**Kick-off: folding camera quadcopter**

Shops that sell our flying toys want a foldable camera quadcopter that a beginner can carry in a school bag, unfold and fly in the garden. Plan for 100,000 a year.

We are a toy moulder with our own steel tooling. Our moulds take at most two side slides each, and assembly is by hand at benches, with small screwdrivers and hand presses.

What it must do:

- Fly for 0.18 h (about 11 minutes) on one charge, and hold its height when the sticks are released.
- Give thrust of at least 1.25 times its weight at the nominal voltage of its supply.
- Weigh no more than 180 g ready to fly.
- Stay within 330 x 330 mm over the turning propellers.
- Fold by hand to 190 x 160 x 70 mm, with nothing taken off. The owner must feel when it is fully open, and it must stay open in flight.
- Send live 720p video to a phone by Wi-Fi. The view is set by hand from level to at least 40 degrees down.
- Take a fresh charge within half a minute, without tools. Charging is from a 5 V USB socket.
- Obey our existing 2.4 GHz handset.
- Survive a hard landing that puts 15 N upward on one foot.
- Show lights from below at dusk.
- Let the owner change a broken propeller with a small screwdriver.

Conditions: dry, nearly calm air, 0 to 40 °C. It must meet EN IEC 62115 for electric toys, including blocked propellers, and no wiring may be exposed.

The designer's answer:

**What eleven minutes asks of the rotors**

I budget 151 g. A tally piece by piece comes nearer 171 g, so I size the drive for that: 0.171 x 9.81 / 4 = 0.42 N a rotor in hover. The worst structural case is the landing: 15 N on a foot 42 mm from its hinge gives 630 N·mm at the arm's root.

Large, slow propellers save the most energy. With rotor axes 155 mm apart, 140 mm propellers leave nearly 15 mm between neighbouring discs. I estimate that each needs 5.6 mNm at 5,390 rpm to hover.

A small brushed motor of 8.5 x 20 mm gives about 2 mNm at 3 A, too little to turn that propeller directly. At equal thrust, torque goes with diameter, so direct drive would allow 140 x 2 / 5.6 = 50 mm. Induced power goes the other way and rises 140 / 50 = 2.8 times, which the flight time cannot bear. So the drive is geared.

**Folding 295 mm into a bag**

The craft spans 295 mm over its propellers, so fixed arms miss the folded size. Each arm turns about a vertical post at x ±43, y ±53.5 mm and swings toward the waist.

Folding all four by the same 130 degrees fails: the axes on each side would lie 23 mm apart, and the pods are 26 mm across. The rear arms therefore go to 130 degrees and the front arms stop at 105, outside them. The axes then lie 31 mm apart, and with all blades turned fore and aft they lie side by side. The folded craft measures 166 x 141 x 59 mm.

**The drive inside each pod**

A 9-tooth brass pinion turns a 47-tooth acetal gear of module 0.3, a ratio of 5.2. At 85% efficiency the motor gives the propeller 7.2 mNm at its rated 2.5 A and 8.7 mNm at 3 A, against 5.6 mNm in hover. On 3.7 V, with the resistance of cell and wires, the propeller reaches 6,170 rpm, so thrust is (6,170 / 5,390)² = 1.3 times the weight.

The 2 mm steel shaft runs in two oil-filled bronze bushes whose flange faces stand 22.5 mm apart. Lift passes from the gear through a washer into the lower flange. Six moulded ribs centre the motor, and an O-ring squeezed by 20% keeps the can from turning when the plastic is warm.

**A hinge that clicks**

The rotor's reaction torque pushes each arm toward its folded position, with up to 8.7 mNm. A moulded tongue in the chassis, 14 mm long and about 2 mm thick, pushes a nose into notches in the arm at open, 105 and 130 degrees. The open notch lies 1.2 degrees past the stop, so the nose presses the arm home. I estimate 120 mNm to break out, but friction could make it 70 or 220.

**Splitting the body at the arms**

A one-piece body would need both side slides for the arms' slots, and the arms could not drop onto moulded posts. I split it at z 28 mm instead. The chassis carries the lower half of each stub and its post, and the canopy carries the upper half. The arms drop onto the posts, and a screw joins canopy to post without clamping the arm, which keeps 0.1 mm above and below. The chassis floor grows from 1.1 to 1.6 mm under each post to take the landing. A belly cover closes the battery bay and the camera's bearings. Four plates on it reach out under the tongues, whose slots would otherwise bare the wires, and stay clear of a tongue that is pressed down.

**Energy that slides out**

A cell charged inside the craft would ground it for the whole charge. A cell of 1,100 mAh would make the craft 15 g lighter, but would fly it for only 0.188 h when new and run flat: too little once it ages, or if 5% of its charge is left at landing. So I put one 3.7 V, 1,650 mAh lithium polymer cell, 13.5 mm thick, in a case that slides out at the tail. The belly hangs 8.5 mm above the ground to make room for it. A latch under the grip frees it, so one pinch releases and draws it. Two contact blades of unequal width and two rails in the bay stop a pack that is upside down. The pack charges outside, through the same contacts.

**Camera, board and wires**

The bought 720p module sits in a drum that tilts from 0 to 45 degrees. Two O-rings hold it by friction, and stops end its travel. Its video board lies behind it in the nose.

The flight board, 52 x 34 mm, carries controller, inertial and pressure sensors, a receiver with a 31 mm wire antenna, and the motor switches. It holds each motor to 3 A and shuts a blocked one off within 0.2 s. The power button is a tongue cut into the canopy.

Four wires run to each pod: two for the motor, two for the light in the foot. They lie in the hollow arm under a cover strip, curl round the hinge post with slack and end in plugs at the board. A strip with a straight end would leave up to 2.6 mm open beside the hinge, so two horns on it reach round the stub's end.

**Materials and moulds**

At 100,000 a year, steel moulds suit every plastic piece. Body, arms, pods and battery case are ABS; the propellers are polypropylene, which bends before it breaks; the feet are smoked polycarbonate. Almost every piece draws in one direction. Only the chassis, for its side vents, and the hub caps, for their snap beads, need slides: two each. The shaft is headed from stainless wire, knurled and ground. Motors, pinions, bushes, camera module, cell and connectors are bought. All 48 screws are 1.7 mm, in three kinds.

**Assembly and repair**

Each arm is finished on the bench: bushes, O-ring and motor, pod cover, shaft with gear, sleeve, cup with light and foot, then the wire cover. Camera and boards go into the chassis, the arms onto their posts, and the plugs into the board. Canopy and belly cover close the body; propellers, caps and battery come last. To change a propeller, the owner lifts the cap with a fingernail and removes one screw.

**Check against the brief**

- Flight of 0.18 h: to be tested. 3.7 x 1.65 / 25.2 W gives 0.242 h from a new cell run flat. A cell aged to 80% that lands with 5% of its charge left gives 0.242 x 0.8 x 0.95 = 0.184 h.
- Height hold: to be tested; it rests on the pressure sensor and firmware.
- Thrust of 1.25 times weight: to be tested; by calculation 1.3 at 3.7 V, less what the motor cut-offs' resistance will take. With 0.04 ohm in each, 1.26 is left, so they may have no more.
- 180 g: not yet shown. The heavier tally gives 171 g, but it is an estimate without the second motor cut-off; a complete craft has to be weighed.
- 330 mm open: met, 295 mm.
- 190 x 160 x 70 mm folded: met, 166 x 141 x 59 mm, if the owner sets the blades fore and aft and stops the front arms at the middle click.
- Stays open, and is felt to: to be tested, because of the friction.
- Video by Wi-Fi: to be tested. View 40 degrees down: met, 45.
- Fresh charge without tools: not yet met. The pack changes by hand, but the model has only one, and a second, charged one must come with the craft; the half minute is to be tested.
- USB charging: the contacts are provided; the lead is still to be chosen and tested.
- Handset: to be tested.
- 15 N on one foot: to be tested, at the hinge above all.
- Lights below: met, one in each foot; brightness is to be tested.
- Propeller change: met, one screw.
- No exposed wiring: missed. The wires run under covers, and what stays open below, beside each hinge and round each tongue, is at most 1 mm wide. But with an arm out, the slot that takes it when folded leaves some 7 mm open at the side, with wires behind: the stop wall there must reach further across. The four 3.6 mm cooling slots in each pod cover also lie over the motor's wires, and must move or be screened.
- 0 to 40 °C: to be tested.
- EN IEC 62115: not yet met, and to be tested. The blocked-motor cut-off is firmware alone, with no separate stop circuit behind it. Each motor's supply needs a cut-off that works without the firmware; its trip current and time have to be worked out, and its resistance costs some thrust.
- Two slides a mould, and hand assembly: met.

**Open points**

Not yet in the model that follows:

- Second motor cut-off: holds up release.
- Longer stop walls and screened pod slots, to hide the wires: hold up release.
- Second battery pack and USB lead: to be added.

design.py (build123d, millimetres) builds the pieces and their assembly, and ends with product, the parts list, where each made piece names the folder of its shop programs. Part 1 of 2:

FILE: design.py
"""Folding camera quadcopter: nose toward -y, the craft's left side toward +x."""

import math
from functools import cache

from build123d import *


# Mouldings and screws
WALL, THIN = 1.1, 1.0  # body shells; pods, camera and battery case
DRAFT, LONG_DRAFT = 1.0, 0.6
GAP, LEAD = 0.1, 0.3  # running play a side, lead-in
KNURL_FIT, BUSH_FIT, MOTOR_FIT, PINION_FIT = 0.1, 0.06, 0.08, 0.02  # press on the diameter
CRUSH_RIBS, CRUSH_W = 6, 0.3  # the ribs that centre a bush or a motor in its moulded seat
SPRING_T = 0.9  # the power button's neck
SCREW_D, SCREW_L, LONG_SCREW_L, HEAD_D, HEAD_H = 1.7, 5, 12, 3.2, 1.4
PILOT_D, CLEAR_D, BOSS_D, WELL_D = 1.35, 1.9, 3.4, 3.6
PEG_D, SUNK_HEAD_D, SUNK_HEAD_H = 1.8, 3.4, 0.85

# Axes
PIVOT_X, PIVOT_Y, ARM_ANGLE, ARM_L = 43, 53.5, 35, 42
FOLD, STOW, TILT = 130, 105, 45  # stowed, the rear arms lie at FOLD and the front arms outside them at STOW, with all blades fore and aft
PROP_ANGLE = 45
CAMERA_Y, CAMERA_Z = -64, 25

# Body in plan: a straight waist between two arcs, and a rounded tail
HALF_W, WAIST_FRONT, WAIST_REAR, NOSE_ARC_R, REAR_ARC_R = 23.5, -40, 28, 80, 98
NOSE_Y, TAIL_Y, TAIL_R = -73.3, 62, 38
BELLY_Z, KNUCKLE_Z, FLOOR_Z, SEAM_Z = 8.5, 10.5, 22, 28

# Canopy rows: y, height of the side crease, half width and height of the ridge, height of the crown
CANOPY_ROWS = [
    (-74, 38.9, 15.2, 39.6, 39.8), (-64, 38.6, 16.0, 41.9, 42.4), (-54, 38.4, 16.4, 43.7, 44.6),
    (-44, 38.3, 16.6, 44.8, 45.9), (-34, 38.3, 16.6, 45.1, 46.5), (-24, 38.3, 16.6, 45.1, 46.7),
    (-14, 38.3, 16.6, 45.1, 46.7), (-4, 38.3, 16.6, 45.0, 46.7), (6, 38.3, 16.6, 44.9, 46.6),
    (16, 38.3, 16.6, 44.8, 46.5), (26, 38.3, 16.6, 44.6, 46.3), (36, 38.3, 16.5, 44.3, 45.9),
    (46, 38.3, 16.0, 43.5, 45.1), (56, 38.0, 14.8, 42.0, 43.6), (66, 37.2, 12.6, 39.6, 41.3)]
SIDE_LEAN, SHOULDER_BULGE = 0.5, 0.06
RIDGE_FACET, RIDGE_DROP = 0.8, 0.08  # the narrow facet along each ridge: how far it reaches into the crown, and its share of the shoulder
BROW_Z, CORNER_Z = 32.7, 31
BUTTON_Y, BUTTON_Z, BUTTON_D, BUTTON_NECK, BUTTON_ROOT, BUTTON_SLOT = -40, 46.5, 8, 3.8, -32, 0.7
PLUNGER_D, PLUNGER_PLAY = 1.8, 0.15

# Stubs, about the pivot: u runs out along the arm, v toward the heel
STUB_R, STUB_ROOT_R, STUB_L = 8.5, 9.4, 36
STUB_TOP_Z, STUB_BEVEL = 35, 2
POST_D, POST_Z, COLLAR_D, RECESS_D = 5.4, 30, 6.8, 3.5
HEEL_U, HEEL_V, FOLD_WALL_L = -5, 6.3, 4.5
BUTTRESS_L, SOLE_T, SOLE_INSET, SOLE_L = 8, 1.6, 0.9, 20
DETENT_ANGLE, DETENT_R, DETENT_H, DETENT_RAMP, DETENT_L, DETENT_TIP = 205, 7.1, 1, 45, 1.8, 0.5  # the nose, drawn unsprung
DETENT_PRELOAD, DETENT_BIAS = 0.2, 1.2  # the notches are so much shallower than the nose; the open one lies so many degrees past the stop
TONGUE_L, TONGUE_W, TONGUE_SIDE, TONGUE_SLOT, TONGUE_TRAVEL, WINDOW_R = 14, 6, 2.55, 0.9, 4.3, 1.5
TONGUE_ROWS = [(1.8, 23.2, 25), (-5.5, 23.2, 25), (-9.5, 24.9, 27), (-TONGUE_L - THIN / 2, 24.9, 27)]  # x from the nose, lower and upper face

# Chassis and belly cover
CHASSIS_NOSE_Y, SKIRT_LEAN = -70.3, 0.9
CHEEK_X, CHEEK_WALL, CHEEK_OUT_X, CHEEK_Y, CAMERA_BAY_Y = 12.2, 2, 15.6, -71.7, -56
GILLS, GILL_Y, GILL_PITCH, GILL_W, GILL_RAKE = 7, -16, 5.5, 1.6, 2.5
BAY_X, BAY_Y, TROUGH_Y = 16.5, -11, 49
ROOF_WINDOW_YS, ROOF_WINDOW = (18, 36), (22, 14)
KEY_X, KEY_Z = 14.5, 25.7  # rails in the bay's upper corners let the pack in one way up only
BODY_SCREW, NOSE_SCREW, BELLY_PEG = (26, 40), (13, -53), (21, 39)
BELLY_LEVELS = [(FLOOR_Z, 21.3, 15.3, 18.0), (KNUCKLE_Z, 18.6, 13.2, 17.8), (BELLY_Z, 17.4, 12, 17.2)]  # z; half width at waist, nose and tail
CHIN_Y, CHIN_Z, KEEL_Y = -66, 18.4, -30
VENT_XS, VENT_Y, VENT_L, VENT_W = (-8, -4, 0, 4, 8), -21, 13, 1.6

# Arm and pod, about the rotor's axis, with the pivot toward -x
ARM_R, ARM_Z0, ARM_Z1, ARM_BEVEL, HUB_D = 7.8, 25.2, 31.4, 1.8, 7.6
FLANK_T, FLANK_FROM, FLANK_TO = 1.5, -41, -12  # the bar's thickened side walls
HUB_WEBS = [(0, 11.2, 2, 27.5), (50, 11, 1.1, 25.6), (115, 9, 1.1, 25.6), (180, 9, 1.1, 25.6), (285, 9, 1.1, 26.4)]  # angle, reach, width, lower edge
RING_R, RING_Z, GUARD_W, GUARD_H, PAD_ANGLE = 13, 26.5, 8.8, 1.9, 40
POD_R, POD_SHOULDER_Z, POD_TOP_R, POD_TOP_Z, NECK_HOLE_D = 12.6, 41, 9.7, 45.5, 5.6
SLOT_W, SLOT_R, SLOT_Z, SLIT_W, SLIT_Y, SLIT_Z = 3.6, 6.5, 41.5, 1.1, 2.3, 34.7
BULGE_R, BULGE_Z0 = 6.6, 13.8
CUP_PROFILE = [(12.7, RING_Z), (12.4, 12.3), (11.4, 10), (7.2, 7.3)]
CUP_Z, CUP_HOLE_D, NUB_D, NUB_Z, CUP_SCREW_Y, CUP_SEAT_Z = 7.3, 11, 5.5, 9, 9.5, 11.5
COVER_SCREW, LIP_ARCS = (6.5, 6.5), [(-115, -60), (-30, 30), (60, 115)]
DECK_WINDOW = (3.7, 9.7, -3.8, 3.8)  # passes the motor's plug and the cooling air
OUTLET_ANGLES, OUTLET_R, OUTLET_L, OUTLET_W = (-40, -20, 0, 20, 40), 9.3, 2.8, 1.2  # air outlets under the cup
STRIP_PEG_X, STRIP_SCREW_X, STRIP_BOSS_H, CLAMP_L, CLAMP_W, CLAMP_T = -29.5, -18.5, 0.3, 6.5, 10, 5.5
FOOT_R, FOOT_Z, FOOT_TIP_R = 7.2, 6, 1.4
LIGHT_D, LIGHT_T, LIGHT_PAD_Y, LIGHT_PILOT_D = 13, 0.8, 3.6, 1.45

# Rotor drive, all of it
MODULE, PINION_TEETH, GEAR_TEETH, SHIFT, BACKLASH, PRESSURE = 0.3, 9, 47, 0.3, 0.06, 20
MOTOR_X = -MODULE * (PINION_TEETH + GEAR_TEETH) / 2
MOTOR_D, MOTOR_L, MOTOR_Z, MOTOR_SHAFT_D = 8.5, 20, 19.5, 1  # the 8520 coreless size
GLAND_D, GLAND_H = 10.1, 1.3  # squeezes an O-ring by 20% on the motor's can
PINION_Z, PINION_L, PINION_HOLE_D, GEAR_Z, GEAR_W, GEAR_HUB_D, GEAR_HUB_Z = 15.2, 3.4, 6.4, 16, 2, 4.8, 13.5
SHAFT_D, SHAFT_PLAY, SHAFT_L, SPIGOT_D, SPIGOT_L = 2, 0.04, 32.6, 1.7, 3.5
SHAFT_HEAD_D, SHAFT_HEAD_H, GEAR_SEAT_L = 2.8, 0.7, 4.5
BUSH_D, BUSH_L, FLANGE_D, FLANGE_T, TUBE_D, TUBE_Z, WASHER_T, END_PLAY = 4, 3.3, 5.5, 0.8, 6.4, 42, 0.3, 0.5
SLEEVE_D, SLEEVE_FLATS, SLEEVE_TOP_Z, SLEEVE_WEB = 4.4, 3.4, 51.3, 0.7

# Propeller rows: radius, then y and z of the leading and the trailing edge, and the thickness
BLADE_ROWS = [
    (0, 4.2, 53.6, -4.6, 50.8, 1.3), (12, 6.8, 53.9, -7.8, 49.8, 1.2), (24, 8.1, 54.0, -9.3, 49.4, 1.1),
    (36, 7.3, 54.0, -8.5, 49.8, 1.0), (48, 6.4, 53.9, -7.6, 50.4, 1.0), (60, 5.5, 53.8, -6.7, 51.0, 0.9),
    (72, 4.6, 53.7, -5.8, 51.6, 0.9)]
BLADE_PLAN = [(1, 3.9), (20, 8.4), (70, 4.7), (70, -6), (19, -9.8), (1, -3.9)]
BLADE_EDGE, BLADE_CAMBER, BLADE_TIP_R, BLADE_KNEE_R = 0.75, 0.05, 2.5, 25
PROP_HUB_D, PROP_Z0, PROP_Z1, CAP_D, CAP_H, CAP_SEAT_D = 9.5, 49, 54.8, 9.7, 3.7, 6.8
BEAD, BEAD_W, BEAD_DEPTH, CAP_SKIRT_L, CAP_SKIRT_T, CAP_SLIT_ANGLE = 0.15, 1.6, 1.9, 2.4, 0.9, 26  # a bead on each of two slit legs snaps the cap into a groove of the hub
PRY_W, PRY_H = 3, 0.7  # a notch for a nail under the cap's rim

# Camera, about its tilt axis
DRUM_R, DRUM_X, SNOUT_W, SNOUT_H, SNOUT_L, LENS_D = 7, 12, 15, 11, 11, 7
TRUNNION_D, TRUNNION_X, ORING_D, ORING_CORD, ORING_X, CRADLE_D = 4.4, 14.8, 3, 1, 13.25, 4.6
CAMERA_SCREW_X, LUG_R, SADDLE_Z = 9.1, 8.5, 23.4
SENSOR_W, SENSOR_BACK, RIBBON_W, RIBBON_T = 8.5, -1.5, 6, 0.2

# Boards, all of it
BOARD_W, BOARD_L, BOARD_T, BOARD_R, BOARD_Y, BOARD_Z = 34, 52, 1.0, 2, -20, 31
BOARD_SCREW, BOARD_RESTS = (13.5, -17), [(14, -44), (-14, -44), (0, 2)]
SOCKET_X, SOCKET_YS, VIDEO_SOCKET, BARO = 12.2, (-2.5, -30.3), (10.6, -41), (-10.5, -41.5)
LIGHT_SOCKET_X, LIGHT_SOCKET_YS = 14.2, (-10.5, -23)
RISER_X, LIGHT_RISER_X = 17.3, 19.2  # where the arms' wires climb past the board's edge
ANTENNA, ANTENNA_L = (2.5, 4), 31  # a quarter wave at 2.4 GHz
# JST XH and PH and Molex PicoBlade, top entry: pitch, the socket's length over its outer pins, width and height, and the height when mated
XH, PH, PICOBLADE, SHROUD = (2.5, 4.9, 5.75, 7, 9.8), (2, 3.9, 4.5, 6, 8), (1.25, 3, 3.2, 4.2, 5.7), 0.7
HEADER_W, HEADER_L, HEADER_Y, BLADE_X, BLADE_WS, CONTACT_Z = 10, 4, -14, 2.7, (2.6, 3.6), 20.5
SWITCH_W, SWITCH_H, SWITCH_TOP, SWITCH_TRAVEL, FOAM_W, FOAM_T, FOAM_R = 6, 3.5, 5, 0.25, 6, 3, 1
VIDEO_W, VIDEO_L, VIDEO_T, VIDEO_Y, VIDEO_Z, VIDEO_BOSS_Z, VIDEO_SCREW = 22, 30, 0.8, -37, 25.5, 21, (8.5, 12.5)

# Battery, all of it
CELL_W, CELL_L, CELL_T, CELL_Y, POLE_X = 30, 48, 13.5, -2, 7.5  # a pouch cell
JACK_L, JACK_H, PROTECTOR_W, PROTECTOR_T, BULKHEAD_X = 6.5, 5, 22, 1, 3.4
PACK_X, PACK_Z0, PACK_Z1 = BAY_X - 0.2, BELLY_Z + WALL + GAP, SEAM_Z - WALL - 0.2
PACK_SCREWS, PACK_SPIGOT = [(x, y) for x in (-12.8, 12.8) for y in (-7.5, 52)], 0.6
GRIP_X, GRIP_Y, GRIP_RIB_YS, GRIP_RIB_H, PAD_H = 10.5, 71.5, (63.5, 66, 68.5), 0.6, 2.2
LATCH_W, LATCH_T, LATCH_ROOT, LATCH_TIP, LATCH_TRAVEL = 14, 1.5, 46.2, 69, 6.5
BARB_Y, BARB_W, BARB_L, BARB_H, LATCH_WINDOW = 58.4, 8, 3, 0.8, (10, 5)
LATCH_PLAY = 0.5  # the barb passes the window's edge by so much before the pack meets its stop

DETENT_Z = ARM_Z0 + DETENT_H
SHAFT_Z = GEAR_HUB_Z
PACK_SEAT_Z = CONTACT_Z - PACK_SPIGOT - WALL
BOARD_TOP = BOARD_Z + BOARD_T
TRAY_Z = FLOOR_Z + WALL
DECK_Z = ARM_Z1 - WALL
EAR_Z = FLOOR_Z - WALL
STRIP_SEAT_Z, CLAMP_X = ARM_Z0 + WALL + STRIP_BOSS_H, (STRIP_PEG_X + STRIP_SCREW_X) / 2
PROTECTOR_Y = BAY_Y + JACK_L + PROTECTOR_T
STUB = Pos(PIVOT_X, PIVOT_Y) * Rot(Z=ARM_ANGLE)
SIDES = (1, -1)
SUB = Mode.SUBTRACT


def polar(r, angle):
    return r * math.cos(math.radians(angle)), r * math.sin(math.radians(angle))


def lean(height, draft=DRAFT):
    return abs(height) * math.tan(math.radians(draft))


def outline(points, plane=Plane.XY):
    """A closed wire: (x, y) ends a line, and (x, y, x, y) is an arc through the first point to the second."""
    edges, last = [], plane.from_local_coords(points[-1][-2:])
    for point in points:
        end = plane.from_local_coords(point[-2:])
        edges.append(Edge.make_three_point_arc(last, plane.from_local_coords(point[:2]), end) if len(point) == 4 else Edge.make_line(last, end))
        last = end
    return Wire(edges)


def level(z):
    return Plane.XY.offset(z)


def ruled(*wires):
    return Solid.make_loft(wires, ruled=True)


def turned(points):
    """A profile of (r, z), revolved about Z."""
    return Solid.revolve(Face(outline(points, Plane.XZ)), 360, Axis.Z)


def prism(points, z0, z1):
    return Solid.extrude(Face(outline(points, level(z0))), (0, 0, z1 - z0))


def oblong(x0, x1, y0, y1, grow=0):
    x0, x1, y0, y1 = min(x0, x1) - grow, max(x0, x1) + grow, min(y0, y1) - grow, max(y0, y1) + grow
    return [(x0, y0), (x1, y0), (x1, y1), (x0, y1)]


def stadium(length, width):
    a, r = (length - width) / 2, width / 2
    return [(a, -r), (a + r, 0, a, r), (-a, r), (-a - r, 0, -a, -r)]


def block(x0, x1, y0, y1, z0, z1):
    return prism(oblong(x0, x1, y0, y1), z0, z1)


def rib(x0, x1, y0, y1, tip, root, draft=DRAFT):
    """A rib or pocket that has its size at the height tip, and widens toward root."""
    return ruled(outline(oblong(x0, x1, y0, y1), level(tip)), outline(oblong(x0, x1, y0, y1, lean(root - tip, draft)), level(root)))


def peg(x, y, d, tip, root, draft=DRAFT):
    """A boss or cored hole that is d across at the height tip, and widens toward root."""
    plane, height = Plane((x, y, tip), x_dir=(1, 0, 0), z_dir=(0, 0, root - tip)), abs(root - tip)
    return Solid.make_cone(d / 2, d / 2 + lean(height, draft), height, plane) if draft else Solid.make_cylinder(d / 2, height, plane)


def bore(x, y, d, floor, mouth, lead=LEAD, draft=0):
    """A hole with a lead-in at its mouth."""
    way, r = math.copysign(1, mouth - floor), d / 2 + lean(mouth - floor, draft)
    return Pos(x, y) * turned([(0, floor), (d / 2, floor), (r, mouth - way * lead), (r + lead, mouth), (0, mouth)])


def pin(x, y, d, tip, root, lead=LEAD, draft=0):
    """A pin with a lead-in at its tip."""
    way = math.copysign(1, root - tip)
    return Pos(x, y) * turned([(0, tip), (d / 2 - lead, tip), (d / 2, tip + way * lead), (d / 2 + lean(root - tip, draft), root), (0, root)])


def pilot(x, y, floor, mouth, d=PILOT_D):
    """A cored hole for a tapping screw."""
    return bore(x, y, d - lean(mouth - floor, LONG_DRAFT) * 1.5, floor, mouth, 0.15, LONG_DRAFT)


def ribbed_seat(d, fit, floor, mouth):
    """A moulded seat with a flat floor for a round part of diameter d, which its crush ribs grip."""
    ribs = [Rot(Z=(k + 0.5) * 360 / CRUSH_RIBS) * rib(d / 4, d, -CRUSH_W / 2, CRUSH_W / 2, mouth, floor, LONG_DRAFT) for k in range(CRUSH_RIBS)]
    return peg(0, 0, d + 2 * GAP, floor, mouth, LONG_DRAFT) - ribs + bore(0, 0, d - fit, floor, mouth, 0.2)


def both(*shapes):
    return [s for shape in shapes for s in (shape, shape.mirror(Plane.YZ))]


def four(*shapes):
    return [s for shape in both(*shapes) for s in (shape, shape.mirror(Plane.XZ))]


# ---------------------------------------------------------------- body

def half_width(y):
    past, radius = (WAIST_FRONT - y, NOSE_ARC_R) if y < WAIST_FRONT else (max(y - WAIST_REAR, 0), REAR_ARC_R)
    return HALF_W - radius + math.sqrt(radius ** 2 - past ** 2)


def tail_y(x):
    return TAIL_Y - TAIL_R + math.sqrt(TAIL_R ** 2 - x ** 2)


def plan(z, waist, nose, tail, nose_y, short):
    """The body's outline from its half widths; the tail stands short of the canopy's."""
    end = tail_y(tail) - short
    front = (waist - (waist - nose) / 4, (nose_y + WAIST_FRONT) / 2)
    rear = (waist - (waist - tail) / 4, (WAIST_REAR + end) / 2)
    return outline([(nose, nose_y), (*front, waist, WAIST_FRONT), (waist, WAIST_REAR), (*rear, tail, end), (0, TAIL_Y - short, -tail, end),
                    (-rear[0], rear[1], -waist, WAIST_REAR), (-waist, WAIST_FRONT), (-front[0], front[1], -nose, nose_y)], level(z))


def canopy_section(y, crease, ridge_x, ridge, crown, inset):
    foot = half_width(y) - inset * 1.04
    side, crease, ridge, crown = foot - SIDE_LEAN, crease - inset * 0.5, ridge - inset, crown - inset * 1.02
    ridge_x, crease, base = min(ridge_x - inset * 0.3, side - 0.7), min(crease, ridge - 0.6), SEAM_Z - inset
    bulge = ((side + ridge_x) / 2 + (ridge - crease) * SHOULDER_BULGE, (crease + ridge) / 2 + (side - ridge_x) * SHOULDER_BULGE)
    outer = (ridge_x + (side - ridge_x) * RIDGE_DROP * 1.2, ridge - (ridge - crease) * RIDGE_DROP * 0.8)
    inner = (ridge_x - RIDGE_FACET, crown - (crown - ridge) * (1 - RIDGE_FACET / ridge_x) ** 2)
    return outline([(foot, base), (side, crease), (*bulge, *outer), inner, (0, crown, -inner[0], inner[1]), (-outer[0], outer[1]),
                    (-bulge[0], bulge[1], -side, crease), (-foot, base)], Plane.XZ.offset(-y))


@cache
def hull(inset=0):
    """The canopy's outer body, or the room that lies inset below it."""
    r, nose = TAIL_R - inset, NOSE_Y + inset
    tail = turned([(r + 0.1, 25), (r - 0.2, 37), (r - 1.7, 41 - inset / 2, r - 6, 44.4 - inset), (r - 12, 48), (60, 48), (60, 25)])
    with BuildPart() as part:
        add(Solid.make_loft([canopy_section(*row, inset) for row in CANOPY_ROWS]))
        add(rib(-30, 30, -90, nose - 0.15, 25, 50), mode=SUB)
        add(Pos(0, TAIL_Y - TAIL_R) * tail & block(-30, 30, 42, 90, 20, 50), mode=SUB)
    return part.part


def stub(*levels):
    """The rear left stub through (z, inset) levels."""
    return STUB * ruled(*[outline([(0, i - STUB_R), (STUB_R - i, 0, 0, STUB_R - i), (-STUB_L, STUB_ROOT_R - i), (-STUB_L, i - STUB_ROOT_R)], level(z)) for z, i in levels])


def upper_stub(inset=0):
    return stub((SEAM_Z - inset, inset - GAP), (STUB_TOP_Z - STUB_BEVEL - inset * 0.4, inset), (STUB_TOP_Z - inset, STUB_BEVEL + inset * 0.4))


def lower_stub(inset=0):
    return stub((FLOOR_Z + inset, 0.5 + inset), (SEAM_Z + inset, inset))


def fold_face(v, back=0):
    """Where the folded arm's side crosses the line v."""
    nx, ny = polar(1, 270 - FOLD)
    return (ARM_R + back - ny * v) / nx, v


def fork(z0, z1):
    """The room in which the arm swings."""
    return STUB * prism([(HEEL_U, 12), (HEEL_U, 0), fold_face(0), fold_face(-11), (12, -11), (12, 12)], z0, z1)


def arm_stops(tip, root):
    """The heel's stop and the slanted wall that stops the folded arm."""
    low, high = -STUB_R + 0.2, -STUB_R + FOLD_WALL_L * math.sin(math.radians(FOLD))
    wall = lambda z, g: outline([fold_face(low), fold_face(high + g), fold_face(high + g, WALL + g), fold_face(low, WALL + g)], level(z))
    heel = lambda z, g: outline(oblong(HEEL_U - WALL - g, HEEL_U, HEEL_V - g, STUB_R - 0.6), level(z))
    return [STUB * ruled(side(tip, 0), side(root, lean(root - tip))) for side in (wall, heel)]


def button_slot():
    """The keyhole cut that frees the power button's tongue."""
    def keyhole(grow, root):
        r, neck = BUTTON_D / 2 + grow, BUTTON_NECK / 2 + grow
        y = BUTTON_Y + math.sqrt(r ** 2 - neck ** 2)
        return prism([(-neck, root), (-neck, y), (0, BUTTON_Y - r, neck, y), (neck, root)], 43, 50)
    return keyhole(BUTTON_SLOT, BUTTON_ROOT) - keyhole(0, BUTTON_ROOT + 1)


def nose_notch():
    """The canopy's rim steps up over the camera."""
    return [block(-30, 30, -80, CHASSIS_NOSE_Y, SEAM_Z - 1, CORNER_Z), block(-CHEEK_OUT_X - 0.3, CHEEK_OUT_X + 0.3, -80, CHASSIS_NOSE_Y + 2, SEAM_Z - 1, BROW_Z)]


@cache
def make_canopy():
    under = STUB_TOP_Z - WALL / 2
    with BuildPart() as part:
        add(hull())
        add(four(upper_stub()))
        add(hull(WALL), mode=SUB)
        add(four(upper_stub(WALL)), mode=SUB)
        add(four(fork(SEAM_Z - 1, ARM_Z1 + GAP)), mode=SUB)
        add(nose_notch(), mode=SUB)
        add(four(*[stop & upper_stub(WALL / 2) for stop in (*arm_stops(SEAM_Z, under), buttress(under))]))
        add(four(heel_bridge()))
        # upper half of each pivot post, with the screw's recess
        add(four(peg(PIVOT_X, PIVOT_Y, COLLAR_D, ARM_Z1 + GAP, under), pin(PIVOT_X, PIVOT_Y, POST_D, POST_Z, under)))
        add(four(peg(PIVOT_X, PIVOT_Y, RECESS_D, POST_Z + THIN, STUB_TOP_Z + 1), peg(PIVOT_X, PIVOT_Y, CLEAR_D, POST_Z - 1, STUB_TOP_Z, 0)), mode=SUB)
        # bosses for the screws from below
        add(four(peg(*BODY_SCREW, BOSS_D, SEAM_Z, under)))
        add(four(pilot(*BODY_SCREW, STUB_TOP_Z - WALL, SEAM_Z)), mode=SUB)
        # power button with its plunger
        add([button_slot(), hull(SPRING_T) & block(-2.3, 2.3, BUTTON_Y + 2.8, BUTTON_ROOT, 40, 50)], mode=SUB)
        with Locations((0, BUTTON_Y)):
            add([prism(sector(2, 2.7, 125, 415), BUTTON_Z - 0.8, BUTTON_Z), block(-0.35, 0.35, -0.4, 4, BUTTON_Z - 0.8, BUTTON_Z + GAP)])
        add(peg(0, BUTTON_Y, PLUNGER_D, BOARD_TOP + SWITCH_TOP + PLUNGER_PLAY, BUTTON_Z - 0.9))
    return part.part


def tub(inset=0):
    """The chassis' skirt, or the room inside it."""
    nose = CHASSIS_NOSE_Y + inset * 1.2
    return ruled(*[plan(z, HALF_W - i - inset, half_width(nose) - i - inset, 19.2 - i - inset, nose + i / 4, i / 4 + inset)
                   for z, i in ((FLOOR_Z + inset, SKIRT_LEAN), (SEAM_Z + inset, GAP))])


def detent_at():
    x, y = polar(DETENT_R, ARM_ANGLE + DETENT_ANGLE)
    return PIVOT_X + x, PIVOT_Y + y


def tongue_plan(grow=0, length=TONGUE_L):
    """The detent's tongue from above; its tip keeps clear of the stub's wall and of the wires round the post."""
    tip, fore, aft = TONGUE_ROWS[0][0] + grow, TONGUE_SIDE - TONGUE_W - grow, TONGUE_SIDE + grow
    corners = [(-length, fore), (-2.5 + grow / 3, fore), (tip, -1.3 - grow / 2), (tip, 0.1 + grow / 2), (-2.4 + grow / 3, aft), (-length, aft)]
    x, y = detent_at()
    return [(x + u, y + v) for u, v in corners]


def tongue_window():
    """Opens the stub's floor under and round the tongue; the corner at the side wall is round, and leaves that wall whole."""
    top = TONGUE_ROWS[-1][2]
    *corners, (x, y) = tongue_plan(TONGUE_SLOT)
    u, v = polar(WINDOW_R, 135)
    corners += [(x + WINDOW_R, y), (x + WINDOW_R + u, y - WINDOW_R + v, x, y - WINDOW_R)]
    wide = Pos(-lean(top - FLOOR_Z + 1, LONG_DRAFT)) * outline(corners, level(FLOOR_Z - 1))
    return ruled(wide, outline(corners, level(top))) & (lower_stub(WALL) + block(0, 60, 0, 60, 0, TRAY_Z))


def tongue_band(rows):
    """The tongue from the side, through rows of x, lower and upper face."""
    x, y = detent_at()
    side = [*[(x + u, low) for u, low, _ in rows], *[(x + u, high) for u, _, high in rows[::-1]]]
    return Solid.extrude(Face(outline(side, across(y - TONGUE_W))), (0, 2 * TONGUE_W, 0))


def tongue():
    """Cranked up toward its root, to the height at which the arm pushes the nose: that push then neither wedges the nose nor lifts it."""
    nose = Pos(PIVOT_X, PIVOT_Y) * Rot(Z=ARM_ANGLE + DETENT_ANGLE) * detent_ridge(TONGUE_ROWS[0][2] - GAP, DETENT_Z, DETENT_R - DETENT_L / 2, DETENT_L)
    sides = ruled(*[outline(tongue_plan(-lean(z - TRAY_Z), TONGUE_L + THIN), level(z)) for z in (TRAY_Z, SEAM_Z)])
    return (tongue_band(TONGUE_ROWS) + nose) & sides


def tongue_root(foot):
    """A cross wall from the screw's boss to the stub's side, with a gusset behind it."""
    x, y = detent_at()
    root, top, aft = x - TONGUE_L, TONGUE_ROWS[-1][2], y + TONGUE_SIDE
    wall = rib(root - 1.5, root, BODY_SCREW[1], aft + 2, top, foot, LONG_DRAFT)
    side = y - 2.5, y - 2.5 + THIN
    gusset = ruled(outline(oblong(root - 2.5, root - 1, *side), level(top)), outline(oblong(BAY_X + WALL / 2, root - 1, *side, 0.06), level(foot)))
    return (wall + gusset) & lower_stub(WALL / 2)


def detent_ridge(foot, top, start, length, sunk=0):
    """The detent's nose, or with sunk its notch, along X from the radius start."""
    flank = [(DETENT_TIP / 2 + (DETENT_Z - sunk - z) / math.tan(math.radians(DETENT_RAMP)), z) for z in (foot, top)]
    return Solid.extrude(Face(outline([*flank, *[(-y, z) for y, z in flank[::-1]]], Plane.YZ.offset(start))), (length, 0, 0))


def sole():
    """Thickens the stub's floor from below, under the post and the tongue"""
    x, y = BODY_SCREW
    pad = stub((TRAY_Z - SOLE_T, SOLE_INSET), (FLOOR_Z, SOLE_INSET - 0.3)) & STUB * block(-SOLE_L, 12, -12, 12, 0, 30)
    return pad - block(0, x + 3.1, 0, y + 3.1, 0, 30)


def buttress(root):
    """Leads the heel's push into the stub's side wall"""
    foot = lambda z, g: outline([(HEEL_U - 0.5, HEEL_V - g), (HEEL_U - 0.5, STUB_R - 0.7), (HEEL_U - BUTTRESS_L, STUB_R - 0.7), (HEEL_U - BUTTRESS_L / 3, HEEL_V - g)], level(z))
    return STUB * ruled(foot(SEAM_Z, 0), foot(root, lean(root - SEAM_Z)))


def heel_bridge():
    """Fills the upper stub's bevel above the heel, so that the stop has a full wall over it"""
    return STUB * rib(HEEL_U - 1, HEEL_U + 3, HEEL_V, STUB_R, ARM_Z1 + GAP, STUB_TOP_Z) & upper_stub(WALL / 2)


def gills():
    """Raked vents in the left skirt."""
    z0, z1 = TRAY_Z + 0.5, SEAM_Z - 1.2
    ys = [GILL_Y + k * GILL_PITCH for k in range(GILLS)]
    return [Solid.extrude(Face(outline([(y, z0), (y + GILL_W, z0), (y + GILL_W - GILL_RAKE, z1), (y - GILL_RAKE, z1)], Plane.YZ.offset(HALF_W - 2.5))), (6, 0, 0)) for y in ys]


def brow_y():
    return CAMERA_Y - LUG_R * math.sin(math.radians(TILT))


def camera_bay():
    return rib(-CHEEK_X, CHEEK_X, brow_y(), CAMERA_BAY_Y, BROW_Z + 1, BELLY_Z, LONG_DRAFT).fuse(
        rib(-CHEEK_X - 0.03, CHEEK_X + 0.03, -80, CAMERA_Y, CAMERA_Z + SNOUT_H / 2, BELLY_Z, LONG_DRAFT))


def cradle():
    """The left trunnion's slot, open below."""
    r = CRADLE_D / 2
    slot = outline([(CAMERA_Y + r + GAP, FLOOR_Z - 1), (CAMERA_Y + r, CAMERA_Z), (CAMERA_Y, CAMERA_Z + r, CAMERA_Y - r, CAMERA_Z), (CAMERA_Y - r - GAP, FLOOR_Z - 1)], Plane.YZ.offset(DRUM_X - 1))
    return Solid.extrude(Face(slot), (TRUNNION_X + 0.3 - DRUM_X + 1, 0, 0))


def battery_bay():
    """Its roof steps down at both sides, to the rails that key the pack."""
    return rib(-BAY_X, BAY_X, BAY_Y, TAIL_Y + 5, KEY_Z, FLOOR_Z - 1) + rib(-KEY_X, KEY_X, BAY_Y + GAP, TAIL_Y + 5, SEAM_Z - WALL, KEY_Z)


def header_window():
    """The header's pocket takes the battery's push and pull; its blades come down through the narrower part."""
    x, y = HEADER_W / 2 + GAP, HEADER_L / 2 + GAP
    return rib(-x, x, HEADER_Y - y, HEADER_Y + y, FLOOR_Z - 1, BOARD_Z) + rib(-BLADE_X - 0.6, BLADE_X + 0.6, HEADER_Y, BAY_Y + 5.5, FLOOR_Z - 1, BOARD_Z)


def video_screws():
    return [(s * VIDEO_SCREW[0], VIDEO_Y + s * VIDEO_SCREW[1]) for s in SIDES]


@cache
def make_chassis():
    sunk, top = FLOOR_Z + WALL / 2, BROW_Z - GAP
    nose = lambda z, x, y: outline(oblong(-x, x, y, CHASSIS_NOSE_Y + 1.4 + lean(top - z)), level(z))
    with BuildPart() as part:
        add(tub())
        add(four(lower_stub()))
        add(tub(WALL) & block(-30, 30, -80, TROUGH_Y, 0, 40), mode=SUB)
        add(four(lower_stub(WALL)), mode=SUB)
        add(four(fork(ARM_Z0 - GAP, SEAM_Z + 1)), mode=SUB)
        add(four(*[stop & lower_stub(WALL / 2) for stop in arm_stops(SEAM_Z, sunk)]))
        add(four(buttress(sunk), sole()))
        add(both(*gills()), mode=SUB)
        # roof of the battery bay
        add(rib(-BAY_X - WALL, BAY_X + WALL, BAY_Y - WALL, TROUGH_Y + 1, SEAM_Z, sunk))
        add([battery_bay(), header_window()], mode=SUB)
        with BuildSketch(level(SEAM_Z)):
            with Locations(*[(0, y) for y in ROOF_WINDOW_YS]):
                RectangleRounded(*ROOF_WINDOW, 3)
        extrude(amount=-WALL, mode=SUB)
        # brow and cheeks round the camera
        add(ruled(nose(FLOOR_Z, CHEEK_OUT_X - 0.3, CHEEK_Y + 0.8), nose(CAMERA_Z, CHEEK_OUT_X - GAP, CHEEK_Y + GAP), nose(SEAM_Z, CHEEK_OUT_X, CHEEK_Y), nose(top, CHEEK_OUT_X - 0.6, CHEEK_Y + GAP)))
        add(rib(-CHEEK_X - CHEEK_WALL, CHEEK_X + CHEEK_WALL, CHASSIS_NOSE_Y + 0.5, CAMERA_BAY_Y - 2, SEAM_Z + WALL, sunk))
        add([camera_bay(), *both(cradle())], mode=SUB)
        # pivot posts, and the tongues that click into the arms
        add(four(peg(PIVOT_X, PIVOT_Y, COLLAR_D, ARM_Z0 - GAP, sunk), pin(PIVOT_X, PIVOT_Y, POST_D, POST_Z, sunk, draft=LONG_DRAFT)))
        add(four(tongue_root(sunk)))
        add(four(pilot(PIVOT_X, PIVOT_Y, TRAY_Z, POST_Z), tongue_window()), mode=SUB)
        add(four(tongue()))
        # bosses, rests and ribs that locate the canopy
        add(four(peg(*BODY_SCREW, BOSS_D + 0.6, SEAM_Z, sunk)))
        add(four(bore(*BODY_SCREW, CLEAR_D, SEAM_Z, FLOOR_Z, draft=LONG_DRAFT)), mode=SUB)
        add(both(peg(*NOSE_SCREW, BOSS_D, SEAM_Z - 1, sunk), peg(*BOARD_SCREW, BOSS_D, BOARD_Z, sunk)))
        add(both(pilot(*NOSE_SCREW, SEAM_Z, FLOOR_Z), pilot(*BOARD_SCREW, TRAY_Z, BOARD_Z), bore(*BELLY_PEG, PEG_D + GAP, TRAY_Z + 1, FLOOR_Z)), mode=SUB)
        add([peg(x, y, BOSS_D, z, sunk) for x, y in video_screws() for z in (VIDEO_Z, VIDEO_BOSS_Z)])
        add([pilot(x, y, VIDEO_BOSS_Z, VIDEO_Z) for x, y in video_screws()], mode=SUB)
        add([peg(x, y, PEG_D, BOARD_Z, sunk if y < BAY_Y else SEAM_Z - WALL / 2) for x, y in BOARD_RESTS])
        add(four(rib(HALF_W - 3.6, HALF_W - 1.4, 24, 24 + THIN, SEAM_Z + 1.2, sunk)))
        add([Pos(x, VIDEO_Y) * Rot(Z=90) * prism(stadium(VENT_L, VENT_W), FLOOR_Z - 1, TRAY_Z + 1) for x in VENT_XS], mode=SUB)
    return part.part


def belly(inset=0):
    """The belly cover's outer body, or the room inside it, which is open at the tail."""
    nose = CHEEK_Y + 0.8
    levels = [plan(z + (inset if z != KNUCKLE_Z else inset / 2), waist - inset, front - inset, tail - inset, nose - 1, 0.3 + lean(FLOOR_Z - z, 3) - 3 * inset) for z, waist, front, tail in BELLY_LEVELS]
    side = [(nose + inset * 1.3, FLOOR_Z + inset), (CHIN_Y - 2.9 + inset, CHIN_Z + 1.4 + inset * 0.8, CHIN_Y + inset / 2, CHIN_Z + inset),
            ((CHIN_Y + KEEL_Y) / 2, BELLY_Z + (CHIN_Z - BELLY_Z) * 0.26 + inset, KEEL_Y, BELLY_Z + inset), (KEEL_Y, 0), (-90, 0), (-90, FLOOR_Z + inset)]
    return ruled(*levels) - Solid.extrude(Face(outline(side, Plane.YZ.offset(-30))), (60, 0, 0))


def belly_openings():
    x, y = LATCH_WINDOW
    return [rib(-CHEEK_X - GAP, CHEEK_X + GAP, -80, CAMERA_BAY_Y - 2, FLOOR_Z + 3, BELLY_Z, LONG_DRAFT),
            block(-x / 2, x / 2, BARB_Y + LATCH_PLAY - y, BARB_Y + LATCH_PLAY, BELLY_Z - 1, BELLY_Z + WALL),
            *[Pos(x, VENT_Y) * Rot(Z=90) * prism(stadium(VENT_L, VENT_W), BELLY_Z - 1, BELLY_Z + WALL) for x in VENT_XS]]


def ear():
    x, y = BODY_SCREW
    return Pos(x - 4, y) * ruled(outline(stadium(13.6, 5.6), level(EAR_Z - HEAD_H)), outline(stadium(13.8, 5.8), level(FLOOR_Z)))


def tongue_shield():
    """Closes the slot round the detent's tongue from below, clear of the sole and of the pressed tongue"""
    top = TRAY_Z - SOLE_T - 2 * GAP
    plate = prism(tongue_plan(TONGUE_SLOT + WALL, TONGUE_L + 8), top - WALL, top)
    return plate & stub((top - WALL, SOLE_INSET), (top, SOLE_INSET - 0.1))


def screw_wells():
    return [*four(peg(*BODY_SCREW, WELL_D + 0.4, EAR_Z, BELLY_Z)), *both(peg(*NOSE_SCREW, WELL_D + 0.4, EAR_Z, BELLY_Z))]


@cache
def make_belly_cover():
    r = CRADLE_D / 2
    with BuildPart() as part:
        add(belly())
        add(four(ear(), tongue_shield()))
        add(belly(WALL), mode=SUB)
        add(both(peg(*NOSE_SCREW, WELL_D + 2.4, FLOOR_Z, BELLY_Z) & belly(WALL / 2)))
        # saddles that close the camera's bearings
        saddle = rib(CHEEK_X, CHEEK_X + CHEEK_WALL, CAMERA_Y - r + 0.2, CAMERA_Y + r - 0.2, SADDLE_Z, BELLY_Z)
        add(both(saddle & (belly(WALL / 2) + block(-30, 30, -80, 0, FLOOR_Z, SEAM_Z))))
        with Locations((0, CAMERA_Y, CAMERA_Z)):
            Cylinder(r, 40, rotation=(0, 90, 0), mode=SUB)
        add(belly_openings(), mode=SUB)
        add(screw_wells(), mode=SUB)
        add([*four(peg(*BODY_SCREW, CLEAR_D, BELLY_Z, SEAM_Z, 0)), *both(peg(*NOSE_SCREW, CLEAR_D, BELLY_Z, SEAM_Z, 0))], mode=SUB)
        add(both(pin(*BELLY_PEG, PEG_D, TRAY_Z, FLOOR_Z)))
    return part.part


# ---------------------------------------------------------------- arms and pods

def arm_bar(inset=0):
    """The arm's bevelled bar with its heel, or the channel inside it."""
    def section(z, i):
        r, heel = ARM_R - i, HEEL_U + lean(z - ARM_Z0) + (i - inset) * 0.3
        round_end = [(heel, r), (heel, math.sqrt(r ** 2 - heel ** 2))] if not inset else [(0, r)]
        return Pos(-ARM_L) * outline([(ARM_L + MOTOR_X + 2, -r), (ARM_L + MOTOR_X + 2, r), *round_end, (-r, 0, 0, -r)], level(z))
    return ruled(section(ARM_Z0 - inset, inset), section(ARM_Z1 - ARM_BEVEL - inset * 0.4, inset + 0.07), section(ARM_Z1 - inset, ARM_BEVEL + inset * 0.4))


def sector(r0, r1, a0, a1):
    mid = (a0 + a1) / 2
    return [polar(r1, a0), (*polar(r1, mid), *polar(r1, a1)), polar(r0, a1), (*polar(r0, mid), *polar(r0, a0))]


def guard_slot():
    return block(RING_R - 2.5, RING_R + 2, -GUARD_W / 2, GUARD_W / 2, RING_Z - 1, RING_Z + GUARD_H)


def bush_seat():
    """A ribbed seat at each end of the bearing tube, and the cored way between them."""
    low, high, depth, middle = MOTOR_Z + FLANGE_T, TUBE_Z - FLANGE_T, BUSH_L - FLANGE_T + LEAD, ARM_Z1 - WALL / 2
    seats = [ribbed_seat(BUSH_D, BUSH_FIT, floor, mouth) for floor, mouth in ((low + depth, low), (high - depth, high))]
    return [*seats, *[peg(0, 0, BUSH_D - 0.5, middle, z, LONG_DRAFT) for z in (low + depth, high - depth)]]


def motor_seat():
    """Ribs centre the motor and a flat shoulder stops it; an O-ring in the gland at the mouth keeps it from turning, hot or cold."""
    gland = ARM_Z1 - GLAND_H
    return [Pos(MOTOR_X) * room for room in (peg(0, 0, PINION_HOLE_D, MOTOR_Z - WALL, MOTOR_Z), ribbed_seat(MOTOR_D, MOTOR_FIT, MOTOR_Z, gland), peg(0, 0, GLAND_D, gland, ARM_Z1, LONG_DRAFT))]


@cache
def make_arm_a():
    sunk, socket_z = ARM_Z1 - WALL / 2, MOTOR_Z - WALL
    notch = detent_ridge(ARM_Z0 - DETENT_H, DETENT_Z - GAP, ARM_R - 2, 3, DETENT_PRELOAD)
    with BuildPart() as part:
        add(arm_bar())
        add(peg(0, 0, 2 * RING_R, ARM_Z1, RING_Z))
        add(ruled(outline(sector(RING_R - 0.5, RING_R + 0.4, -PAD_ANGLE, PAD_ANGLE), level(RING_Z)), outline(sector(RING_R - 0.5, RING_R + 0.3, 0.5 - PAD_ANGLE, PAD_ANGLE - 0.5), level(ARM_Z1))))
        add([arm_bar(WALL), peg(0, 0, 2 * (RING_R - WALL), DECK_Z, RING_Z), peg(0, 0, 2 * RING_R - GAP, RING_Z, ARM_Z0 - 1), guard_slot()], mode=SUB)
        add([rib(FLANK_FROM, FLANK_TO, side * (ARM_R - FLANK_T), side * ARM_R, ARM_Z0, sunk, LONG_DRAFT) & arm_bar(WALL / 2) for side in SIDES])
        # hub on the pivot post, and the detent's track with notches for the open and the folded arm
        add(peg(-ARM_L, 0, HUB_D, ARM_Z0, sunk))
        add(Pos(-ARM_L) * ruled(outline(sector(ARM_R - FLANK_T, ARM_R - GAP, 190, 348), level(ARM_Z0)), outline(sector(ARM_R - FLANK_T - GAP, ARM_R, 189, 349), level(sunk))) & arm_bar(WALL / 2))
        add([bore(-ARM_L, 0, POST_D + 2 * GAP, ARM_Z1, ARM_Z0, draft=LONG_DRAFT), *[Pos(-ARM_L) * Rot(Z=DETENT_ANGLE + a) * notch for a in (-DETENT_BIAS, STOW, FOLD)]], mode=SUB)
        # webs tie the hub to the walls; those that the wires pass under are shallow
        add([Pos(-ARM_L) * Rot(Z=a) * rib(HUB_D / 2 - 0.4, reach, -w / 2, w / 2, z, sunk) & arm_bar(WALL / 2) for a, reach, w, z in HUB_WEBS])
        # bearing tube and motor socket
        add([peg(0, 0, TUBE_D, MOTOR_Z + FLANGE_T, sunk, LONG_DRAFT), peg(0, 0, TUBE_D, TUBE_Z - FLANGE_T, sunk, LONG_DRAFT), peg(MOTOR_X, 0, MOTOR_D + 2 * (THIN + GAP), socket_z, sunk, LONG_DRAFT)])
        add(peg(MOTOR_X, 0, GLAND_D + 2 * THIN, ARM_Z1 - GLAND_H - THIN, sunk) & arm_bar(WALL / 2) + peg(0, 0, 2 * RING_R - THIN, RING_Z, sunk))
        add([*bush_seat(), *motor_seat(), peg(0, 0, FLANGE_D + 0.3, MOTOR_Z + FLANGE_T, socket_z)], mode=SUB)
        # posts for the cup, lip and holes for the cover, the deck's window, bosses for the wire cover
        for side in SIDES:
            add([pin(0, side * CUP_SCREW_Y, BOSS_D, CUP_SEAT_Z, sunk, 0.15, LONG_DRAFT), rib(-THIN / 2, THIN / 2, side * (CUP_SCREW_Y + 1), side * (RING_R - 0.5), RING_Z + 0.3, sunk)])
            add([pilot(0, side * CUP_SCREW_Y, CUP_SEAT_Z + 8, CUP_SEAT_Z), peg(COVER_SCREW[0], side * COVER_SCREW[1], CLEAR_D, DECK_Z, ARM_Z1, 0)], mode=SUB)
        add(block(*DECK_WINDOW, DECK_Z, ARM_Z1), mode=SUB)
        add([prism(sector(POD_R - 2 * THIN - GAP, POD_R - THIN - GAP, *arc), ARM_Z1, ARM_Z1 + THIN) for arc in LIP_ARCS])
        add([peg(x, 0, BOSS_D + 0.2, STRIP_SEAT_Z, sunk) for x in (STRIP_PEG_X, STRIP_SCREW_X)])
        add([bore(STRIP_PEG_X, 0, PEG_D + 2 * GAP, DECK_Z, STRIP_SEAT_Z, 0.2, LONG_DRAFT), pilot(STRIP_SCREW_X, 0, ARM_Z0 + SCREW_L + 0.5, STRIP_SEAT_Z)], mode=SUB)
    return part.part


@cache
def make_arm_b():
    with BuildPart() as part:
        add(mirror(make_arm_a(), Plane.XZ, mode=Mode.PRIVATE))
    return part.part


@cache
def make_wire_cover():
    """Closes the arm's channel from below"""
    half = ARM_R - FLANK_T - 0.15
    with BuildPart() as part:
        with BuildSketch(level(ARM_Z0)):
            Polygon(*oblong(ARM_R - FLANK_T - ARM_L, -RING_R, -half, half), align=None)
            with Locations((-ARM_L, 0)):  # leaves two horns that reach round the stub's end
                Circle(ARM_R + 0.5, mode=SUB)
            with Locations((MOTOR_X, 0)):
                Circle(BULGE_R + 0.3, mode=SUB)
        extrude(amount=WALL)
        add([*[peg(x, 0, BOSS_D + 0.6, STRIP_SEAT_Z, ARM_Z0 + WALL) for x in (STRIP_PEG_X, STRIP_SCREW_X)], pin(STRIP_PEG_X, 0, PEG_D, STRIP_SEAT_Z + 2.5, STRIP_SEAT_Z)])
        with Locations(Pos(STRIP_SCREW_X, 0, ARM_Z0) * Rot(X=180)):
            CounterSinkHole(CLEAR_D / 2, SUNK_HEAD_D / 2, counter_sink_angle=90)
    return part.part


@cache
def make_wire_clamp():
    """A foam pad that the wire cover squeezes by 27%, and that grips the arm's wires"""
    with BuildPart() as part:
        with BuildSketch():
            RectangleRounded(CLAMP_L, CLAMP_W, FOAM_R)
        extrude(amount=CLAMP_T)
    return part.part


def cover_body(inset=0):
    dome = turned([(0, ARM_Z1 - inset), (POD_R - inset, ARM_Z1 - inset), (POD_R - 0.2 - inset, POD_SHOULDER_Z - inset * 0.3), (POD_TOP_R - inset * 0.55, POD_TOP_Z - inset), (0, POD_TOP_Z - inset)])
    return dome + peg(MOTOR_X, 0, 2 * (BULGE_R - 0.3 - inset), MOTOR_Z + MOTOR_L + GAP + THIN - inset, ARM_Z1 - inset)


def cover_slots():
    slot = lambda z, w: outline([(POD_R + 1, -w / 2), (POD_R + 1, w / 2), (SLOT_R, w / 2), (SLOT_R - w / 2, 0, SLOT_R, -w / 2)], level(z))
    vent = ruled(slot(SLOT_Z, SLOT_W), slot(POD_TOP_Z + 1, SLOT_W + 0.2))
    slits = [rib(MOTOR_X - BULGE_R - 1, MOTOR_X - MOTOR_D / 2, s * SLIT_Y - SLIT_W / 2, s * SLIT_Y + SLIT_W / 2, SLIT_Z, SLOT_Z) for s in SIDES]
    return [*[Rot(Z=a) * vent for a in range(0, 360, 90)], *slits]


@cache
def make_pod_cover():
    x, y = COVER_SCREW
    with BuildPart() as part:
        add(cover_body())
        add(cover_body(THIN), mode=SUB)
        add([peg(x, s * y, BOSS_D, ARM_Z1, POD_TOP_Z - THIN / 2, LONG_DRAFT) & cover_body(THIN / 2) for s in SIDES])
        add([Rot(Z=s * 45) * rib(math.hypot(x, y), POD_R, -0.45, 0.45, ARM_Z1, POD_TOP_Z, LONG_DRAFT) & cover_body(THIN / 2) for s in SIDES])
        add([pilot(x, s * y, ARM_Z1 + 8, ARM_Z1) for s in SIDES], mode=SUB)
        add([*cover_slots(), peg(0, 0, NECK_HOLE_D, TUBE_Z, POD_TOP_Z, 0)], mode=SUB)
    return part.part


def cup_body(inset=0):
    shifts = [(1, 1), (1, 0.2), (0.8, 0.7), (0.3, 1)]
    bowl = turned([(0, RING_Z + inset), *[(r - inset * a, z + inset * b) for (r, z), (a, b) in zip(CUP_PROFILE, shifts)], (0, CUP_Z + inset)])
    return bowl + peg(MOTOR_X, 0, 2 * (BULGE_R - inset * 0.95), BULGE_Z0 + inset, RING_Z + inset, LONG_DRAFT)


def cup_wells():
    return [peg(0, s * CUP_SCREW_Y, WELL_D, CUP_SEAT_Z - WALL, CUP_Z - 1) for s in SIDES]


@cache
def make_pod_cup():
    top = CUP_SEAT_Z + 0.9
    with BuildPart() as part:
        add(cup_body())
        add(cup_body(THIN), mode=SUB)
        add([peg(0, s * CUP_SCREW_Y, NUB_D, top, CUP_Z) & cup_body(THIN * 0.3) for s in SIDES])
        add([peg(0, s * CUP_SCREW_Y, NUB_D - 0.3, NUB_Z, top - 0.3) for s in SIDES])
        add(cup_wells(), mode=SUB)
        for side in SIDES:  # seats for the arm's posts
            add([bore(0, side * CUP_SCREW_Y, BOSS_D + GAP, CUP_SEAT_Z, top, 0.15), peg(0, side * CUP_SCREW_Y, CLEAR_D, NUB_Z, top, 0)], mode=SUB)
        add(peg(0, 0, CUP_HOLE_D, CUP_Z, CUP_Z + THIN, 0), mode=SUB)
        add([Rot(Z=a) * Pos(OUTLET_R) * prism(stadium(OUTLET_L, OUTLET_W), CUP_Z, BULGE_Z0) for a in OUTLET_ANGLES], mode=SUB)
    return part.part

@cache
def make_foot_lens():
    """The pod's foot, lit from inside."""
    seat, spigot, room = CUP_Z + THIN, CUP_HOLE_D / 2 - 0.05, CUP_HOLE_D / 2 - 0.05 - WALL
    with BuildPart() as part:
        with BuildSketch(Plane.XZ):
            add(Face(outline([(0, 0), (FOOT_TIP_R / 2, 0.12, FOOT_TIP_R, 0.55), (FOOT_R - 0.3, FOOT_Z), (FOOT_R, CUP_Z), (spigot, CUP_Z), (spigot, seat - 0.4), (spigot - 0.2, seat - 0.2),
                              (room, seat - 0.2), (room - GAP, FOOT_Z - 1), (2.8, 3.6), (BOSS_D / 2 + GAP, 3.6), (BOSS_D / 2, seat), (0, seat)])))
        revolve(axis=Axis.Z)
        add(pilot(0, 0, 2.6, seat, LIGHT_PILOT_D), mode=SUB)
    return part.part


@cache
def make_light_board():
    """One LED that shines into the foot"""
    with BuildPart() as part:
        with BuildSketch():
            Circle(LIGHT_D / 2)
            Circle(CLEAR_D / 2, mode=SUB)
        extrude(amount=LIGHT_T)
    return part.part


# ---------------------------------------------------------------- rotor drive

def toothed(teeth, shift, backlash, phase):
    """The outline of an involute spur gear."""
    pitch, alpha = MODULE * teeth / 2, math.radians(PRESSURE)
    base, root, tip = pitch * math.cos(alpha), pitch - MODULE * (1.25 - shift), pitch + MODULE * (1 + shift)
    involute = lambda a: math.tan(a) - a
    thick = MODULE * (math.pi / 2 + 2 * shift * math.tan(alpha)) - backlash
    half = lambda r: math.degrees(thick / (2 * pitch) + involute(alpha) - involute(math.acos(min(base / r, 1))))
    low = max(base, root)
    mid, points = (low + tip) / 2, []
    for k in range(teeth):
        a = (k + phase) * 360 / teeth
        points += [polar(root, a - half(root)), *[polar(low, a - half(low))] * (low > root + 0.05), (*polar(mid, a - half(mid)), *polar(tip, a - half(tip))),
                   polar(tip, a + half(tip)), (*polar(mid, a + half(mid)), *polar(low if low > root + 0.05 else root, a + half(low))), *[polar(root, a + half(root))] * (low > root + 0.05)]
    return Face(outline(points))


@cache
def make_main_gear():
    rim, top = MODULE * GEAR_TEETH / 2 - 1.4, MOTOR_Z - WASHER_T
    with BuildPart() as part:
        with BuildSketch(level(GEAR_Z)):
            add(toothed(GEAR_TEETH, -SHIFT, BACKLASH, 0))
        extrude(amount=GEAR_W)
        add([peg(0, 0, 2 * rim, GEAR_Z + 0.5, GEAR_Z), peg(0, 0, 2 * rim, GEAR_Z + GEAR_W - 0.5, GEAR_Z + GEAR_W)], mode=SUB)
        add([peg(0, 0, GEAR_HUB_D, z, GEAR_Z + GEAR_W / 2) for z in (GEAR_HUB_Z, top)])
        # the bore passes over the journal, and is pressed on the knurl down to the shaft's head
        add([bore(0, 0, SHAFT_D, top, GEAR_HUB_Z + SHAFT_HEAD_H, 0.15), peg(0, 0, SHAFT_HEAD_D + 2 * GAP, GEAR_HUB_Z + SHAFT_HEAD_H, GEAR_HUB_Z)], mode=SUB)
        with PolarLocations((rim + GEAR_HUB_D / 2) / 2, 4):
            Hole(0.7, 30)
    return part.part


@cache
def make_pinion():
    """A stock pinion, pressed on the motor's shaft"""
    with BuildPart() as part:
        with BuildSketch():
            add(toothed(PINION_TEETH, SHIFT, 0, 0))
        extrude(amount=PINION_L)
        add(bore(0, 0, MOTOR_SHAFT_D - PINION_FIT, 0, PINION_L, GAP), mode=SUB)
    return part.part


def shaft_profile(journal):
    """Head, gear seat, journal and spigot, as (r, z); both seats are drawn over their knurls."""
    head, seat, tip = SHAFT_HEAD_D / 2, (SHAFT_D + KNURL_FIT) / 2, SPIGOT_D / 2
    seat_top, neck = SHAFT_HEAD_H + GEAR_SEAT_L, SHAFT_L - SPIGOT_L
    return [(0, 0), (head - 0.2, 0), (head, 0.2), (head, SHAFT_HEAD_H), (seat, SHAFT_HEAD_H), (seat, seat_top - LEAD), (journal / 2, seat_top),
            (journal / 2, neck - LEAD), (tip, neck), (tip, SHAFT_L - LEAD), (tip - GAP, SHAFT_L), (0, SHAFT_L)]


@cache
def make_rotor_shaft():
    """The gear stops on its head and the sleeve on its tip, so that its length sets the end play"""
    with BuildPart() as part:
        with BuildSketch(Plane.XZ):
            Polygon(*shaft_profile(SHAFT_D - SHAFT_PLAY), align=None)
        revolve(axis=Axis.Z)
    return part.part


@cache
def make_bush():
    """A stock bush, sized and oil-filled by its maker; its flange takes the thrust"""
    with BuildPart() as part:
        Cylinder(BUSH_D / 2, BUSH_L, align=(Align.CENTER, Align.CENTER, Align.MAX))
        chamfer(part.edges().sort_by(Axis.Z)[0], 0.2)
        Cylinder(FLANGE_D / 2, FLANGE_T, align=(Align.CENTER, Align.CENTER, Align.MAX))
        Hole(SHAFT_D / 2)
    return part.part


def flatted(d, flats):
    x = math.sqrt(d ** 2 - flats ** 2) / 2
    return [(x, -flats / 2), (d / 2, 0, x, flats / 2), (-x, flats / 2), (-d / 2, 0, -x, -flats / 2)]


@cache
def make_drive_sleeve():
    """Drives the propeller by two flats; a web between its two blind holes stops it on the shaft's tip"""
    foot = TUBE_Z + END_PLAY
    with BuildPart() as part:
        add(peg(0, 0, SLEEVE_D, foot, PROP_Z0 - GAP))
        add(ruled(*[outline(flatted(SLEEVE_D - i, SLEEVE_FLATS - i), level(z)) for z, i in ((PROP_Z0 - GAP, 0), (SLEEVE_TOP_Z - LEAD, 0), (SLEEVE_TOP_Z, LEAD))]))
        add([bore(0, 0, SPIGOT_D - KNURL_FIT, SHAFT_Z + SHAFT_L, foot, 0.35), pilot(0, 0, SHAFT_Z + SHAFT_L + SLEEVE_WEB, SLEEVE_TOP_Z)], mode=SUB)
    return part.part


def blade_line(row, lift):
    """Three points across a blade, beyond both edges: on its upper face (lift 1), its middle (0) or its lower face (-1)."""
    _, y0, z0, y1, z1, thick = row
    chord, slope = y0 - y1, (z0 - z1) / (y0 - y1)
    return [(y0 + 1, z0 + slope - 0.15 + lift * BLADE_EDGE / 2), ((y0 + y1) / 2, (z0 + z1) / 2 + chord * BLADE_CAMBER + lift * thick / 2), (y1 - 1, z1 - slope - 0.15 + lift * BLADE_EDGE / 2)]


def blade():
    sections = []
    for row in BLADE_ROWS:
        upper, lower = blade_line(row, 1), blade_line(row, -1)
        sections.append(outline([upper[0], (*upper[1], *upper[2]), lower[2], (*lower[1], *lower[0])], Plane.YZ.offset(row[0])))
    with BuildPart() as part:
        with BuildSketch(level(PROP_Z0 - 2)) as planform:
            Polygon(*BLADE_PLAN[::-1], align=None)
            fillet(planform.vertices().group_by(Axis.X)[-1], BLADE_TIP_R)
            fillet(planform.vertices().filter_by_position(Axis.X, 10, 30), BLADE_KNEE_R)
        extrude(amount=10)
        add(Solid.make_loft(sections), mode=Mode.INTERSECT)
    return part.part


@cache
def make_propeller_a():
    """Turns anticlockwise, seen from above."""
    socket = [outline(flatted(SLEEVE_D + GAP + i, SLEEVE_FLATS + GAP + i), level(z)) for z, i in ((PROP_Z0, 2 * LEAD), (PROP_Z0 + LEAD, 0), (SLEEVE_TOP_Z, 0))]
    r, floor = CAP_SEAT_D / 2, SLEEVE_TOP_Z + THIN
    cap_seat = turned([(0, floor), (r + BEAD, floor), (r + BEAD, PROP_Z1 - BEAD_DEPTH), (r, PROP_Z1 - BEAD_DEPTH + 2 * BEAD), (r, PROP_Z1 - LEAD), (r + LEAD, PROP_Z1), (0, PROP_Z1)])
    with BuildPart() as part:
        add(turned([(0, PROP_Z0), (PROP_HUB_D / 2 - 0.7, PROP_Z0), (PROP_HUB_D / 2 - 0.15, PROP_Z0 + 0.6), (PROP_HUB_D / 2, PROP_Z1), (0, PROP_Z1)]))
        with PolarLocations(0, 2):
            add(blade())
        add([ruled(*socket), cap_seat, peg(0, 0, CLEAR_D, PROP_Z0, PROP_Z1, 0)], mode=SUB)
        add(block(-PRY_W / 2, PRY_W / 2, -PROP_HUB_D, 0, PROP_Z1 - PRY_H, PROP_Z1), mode=SUB)
    return part.part


@cache
def make_propeller_b():
    with BuildPart() as part:
        add(mirror(make_propeller_a(), Plane.XZ, mode=Mode.PRIVATE))
    return part.part


@cache
def make_hub_cap():
    r, seat, room, end = CAP_D / 2, CAP_SEAT_D / 2, CAP_SEAT_D / 2 - CAP_SKIRT_T, -CAP_SKIRT_L
    with BuildPart() as part:
        with BuildSketch(Plane.XZ):
            with BuildLine():
                Polyline((0, CAP_H), (0, CAP_H - 1.3), (1, CAP_H - 1.3), (room - GAP, CAP_H - 2.2), (room, end), (seat - 0.15, end), (seat, end + 0.15), (seat, 0), (r, 0))
                RadiusArc((0, CAP_H), (r, 0), (r ** 2 + CAP_H ** 2) / (2 * CAP_H))
            make_face()
        revolve(axis=Axis.Z)
        ring = turned([(seat - 0.3, end), (seat - 0.15, end), (seat + BEAD, -BEAD_DEPTH), (seat - BEAD, 4 * BEAD - BEAD_DEPTH)])
        add(ring & block(-BEAD_W / 2, BEAD_W / 2, -r, r, end, 0))
        add([Rot(Z=a) * block(-THIN / 2, THIN / 2, 0, r, end, 0) for s in SIDES for a in (s * CAP_SLIT_ANGLE, 180 + s * CAP_SLIT_ANGLE)], mode=SUB)
    return part.part


# ---------------------------------------------------------------- camera

def across(y):
    """The plane y = constant, seen from the nose."""
    return Plane.XZ.offset(-y)


def along_y(shape):
    """A shape built along Z, laid along Y."""
    return Rot(X=-90) * shape


def half_drum(side, inset=0):
    """The half of the camera's drum on that side of its parting, or the room in it; its ends have draft."""
    r, x = DRUM_R - inset, DRUM_X - inset
    taper = along_y(rib(-x + 0.15, x - 0.15, -9, 9, side * 9, -side * inset))
    return Solid.make_cylinder(r, 2 * DRUM_X + 2, Plane.YZ.offset(-DRUM_X - 1)) & taper


def snout(inset=0):
    return ruled(*[outline(stadium(SNOUT_W - 2 * inset + g, SNOUT_H - 2 * inset + g), across(y)) for y, g in ((inset * 1.4 - SNOUT_L, -0.3), (-1, 0))])
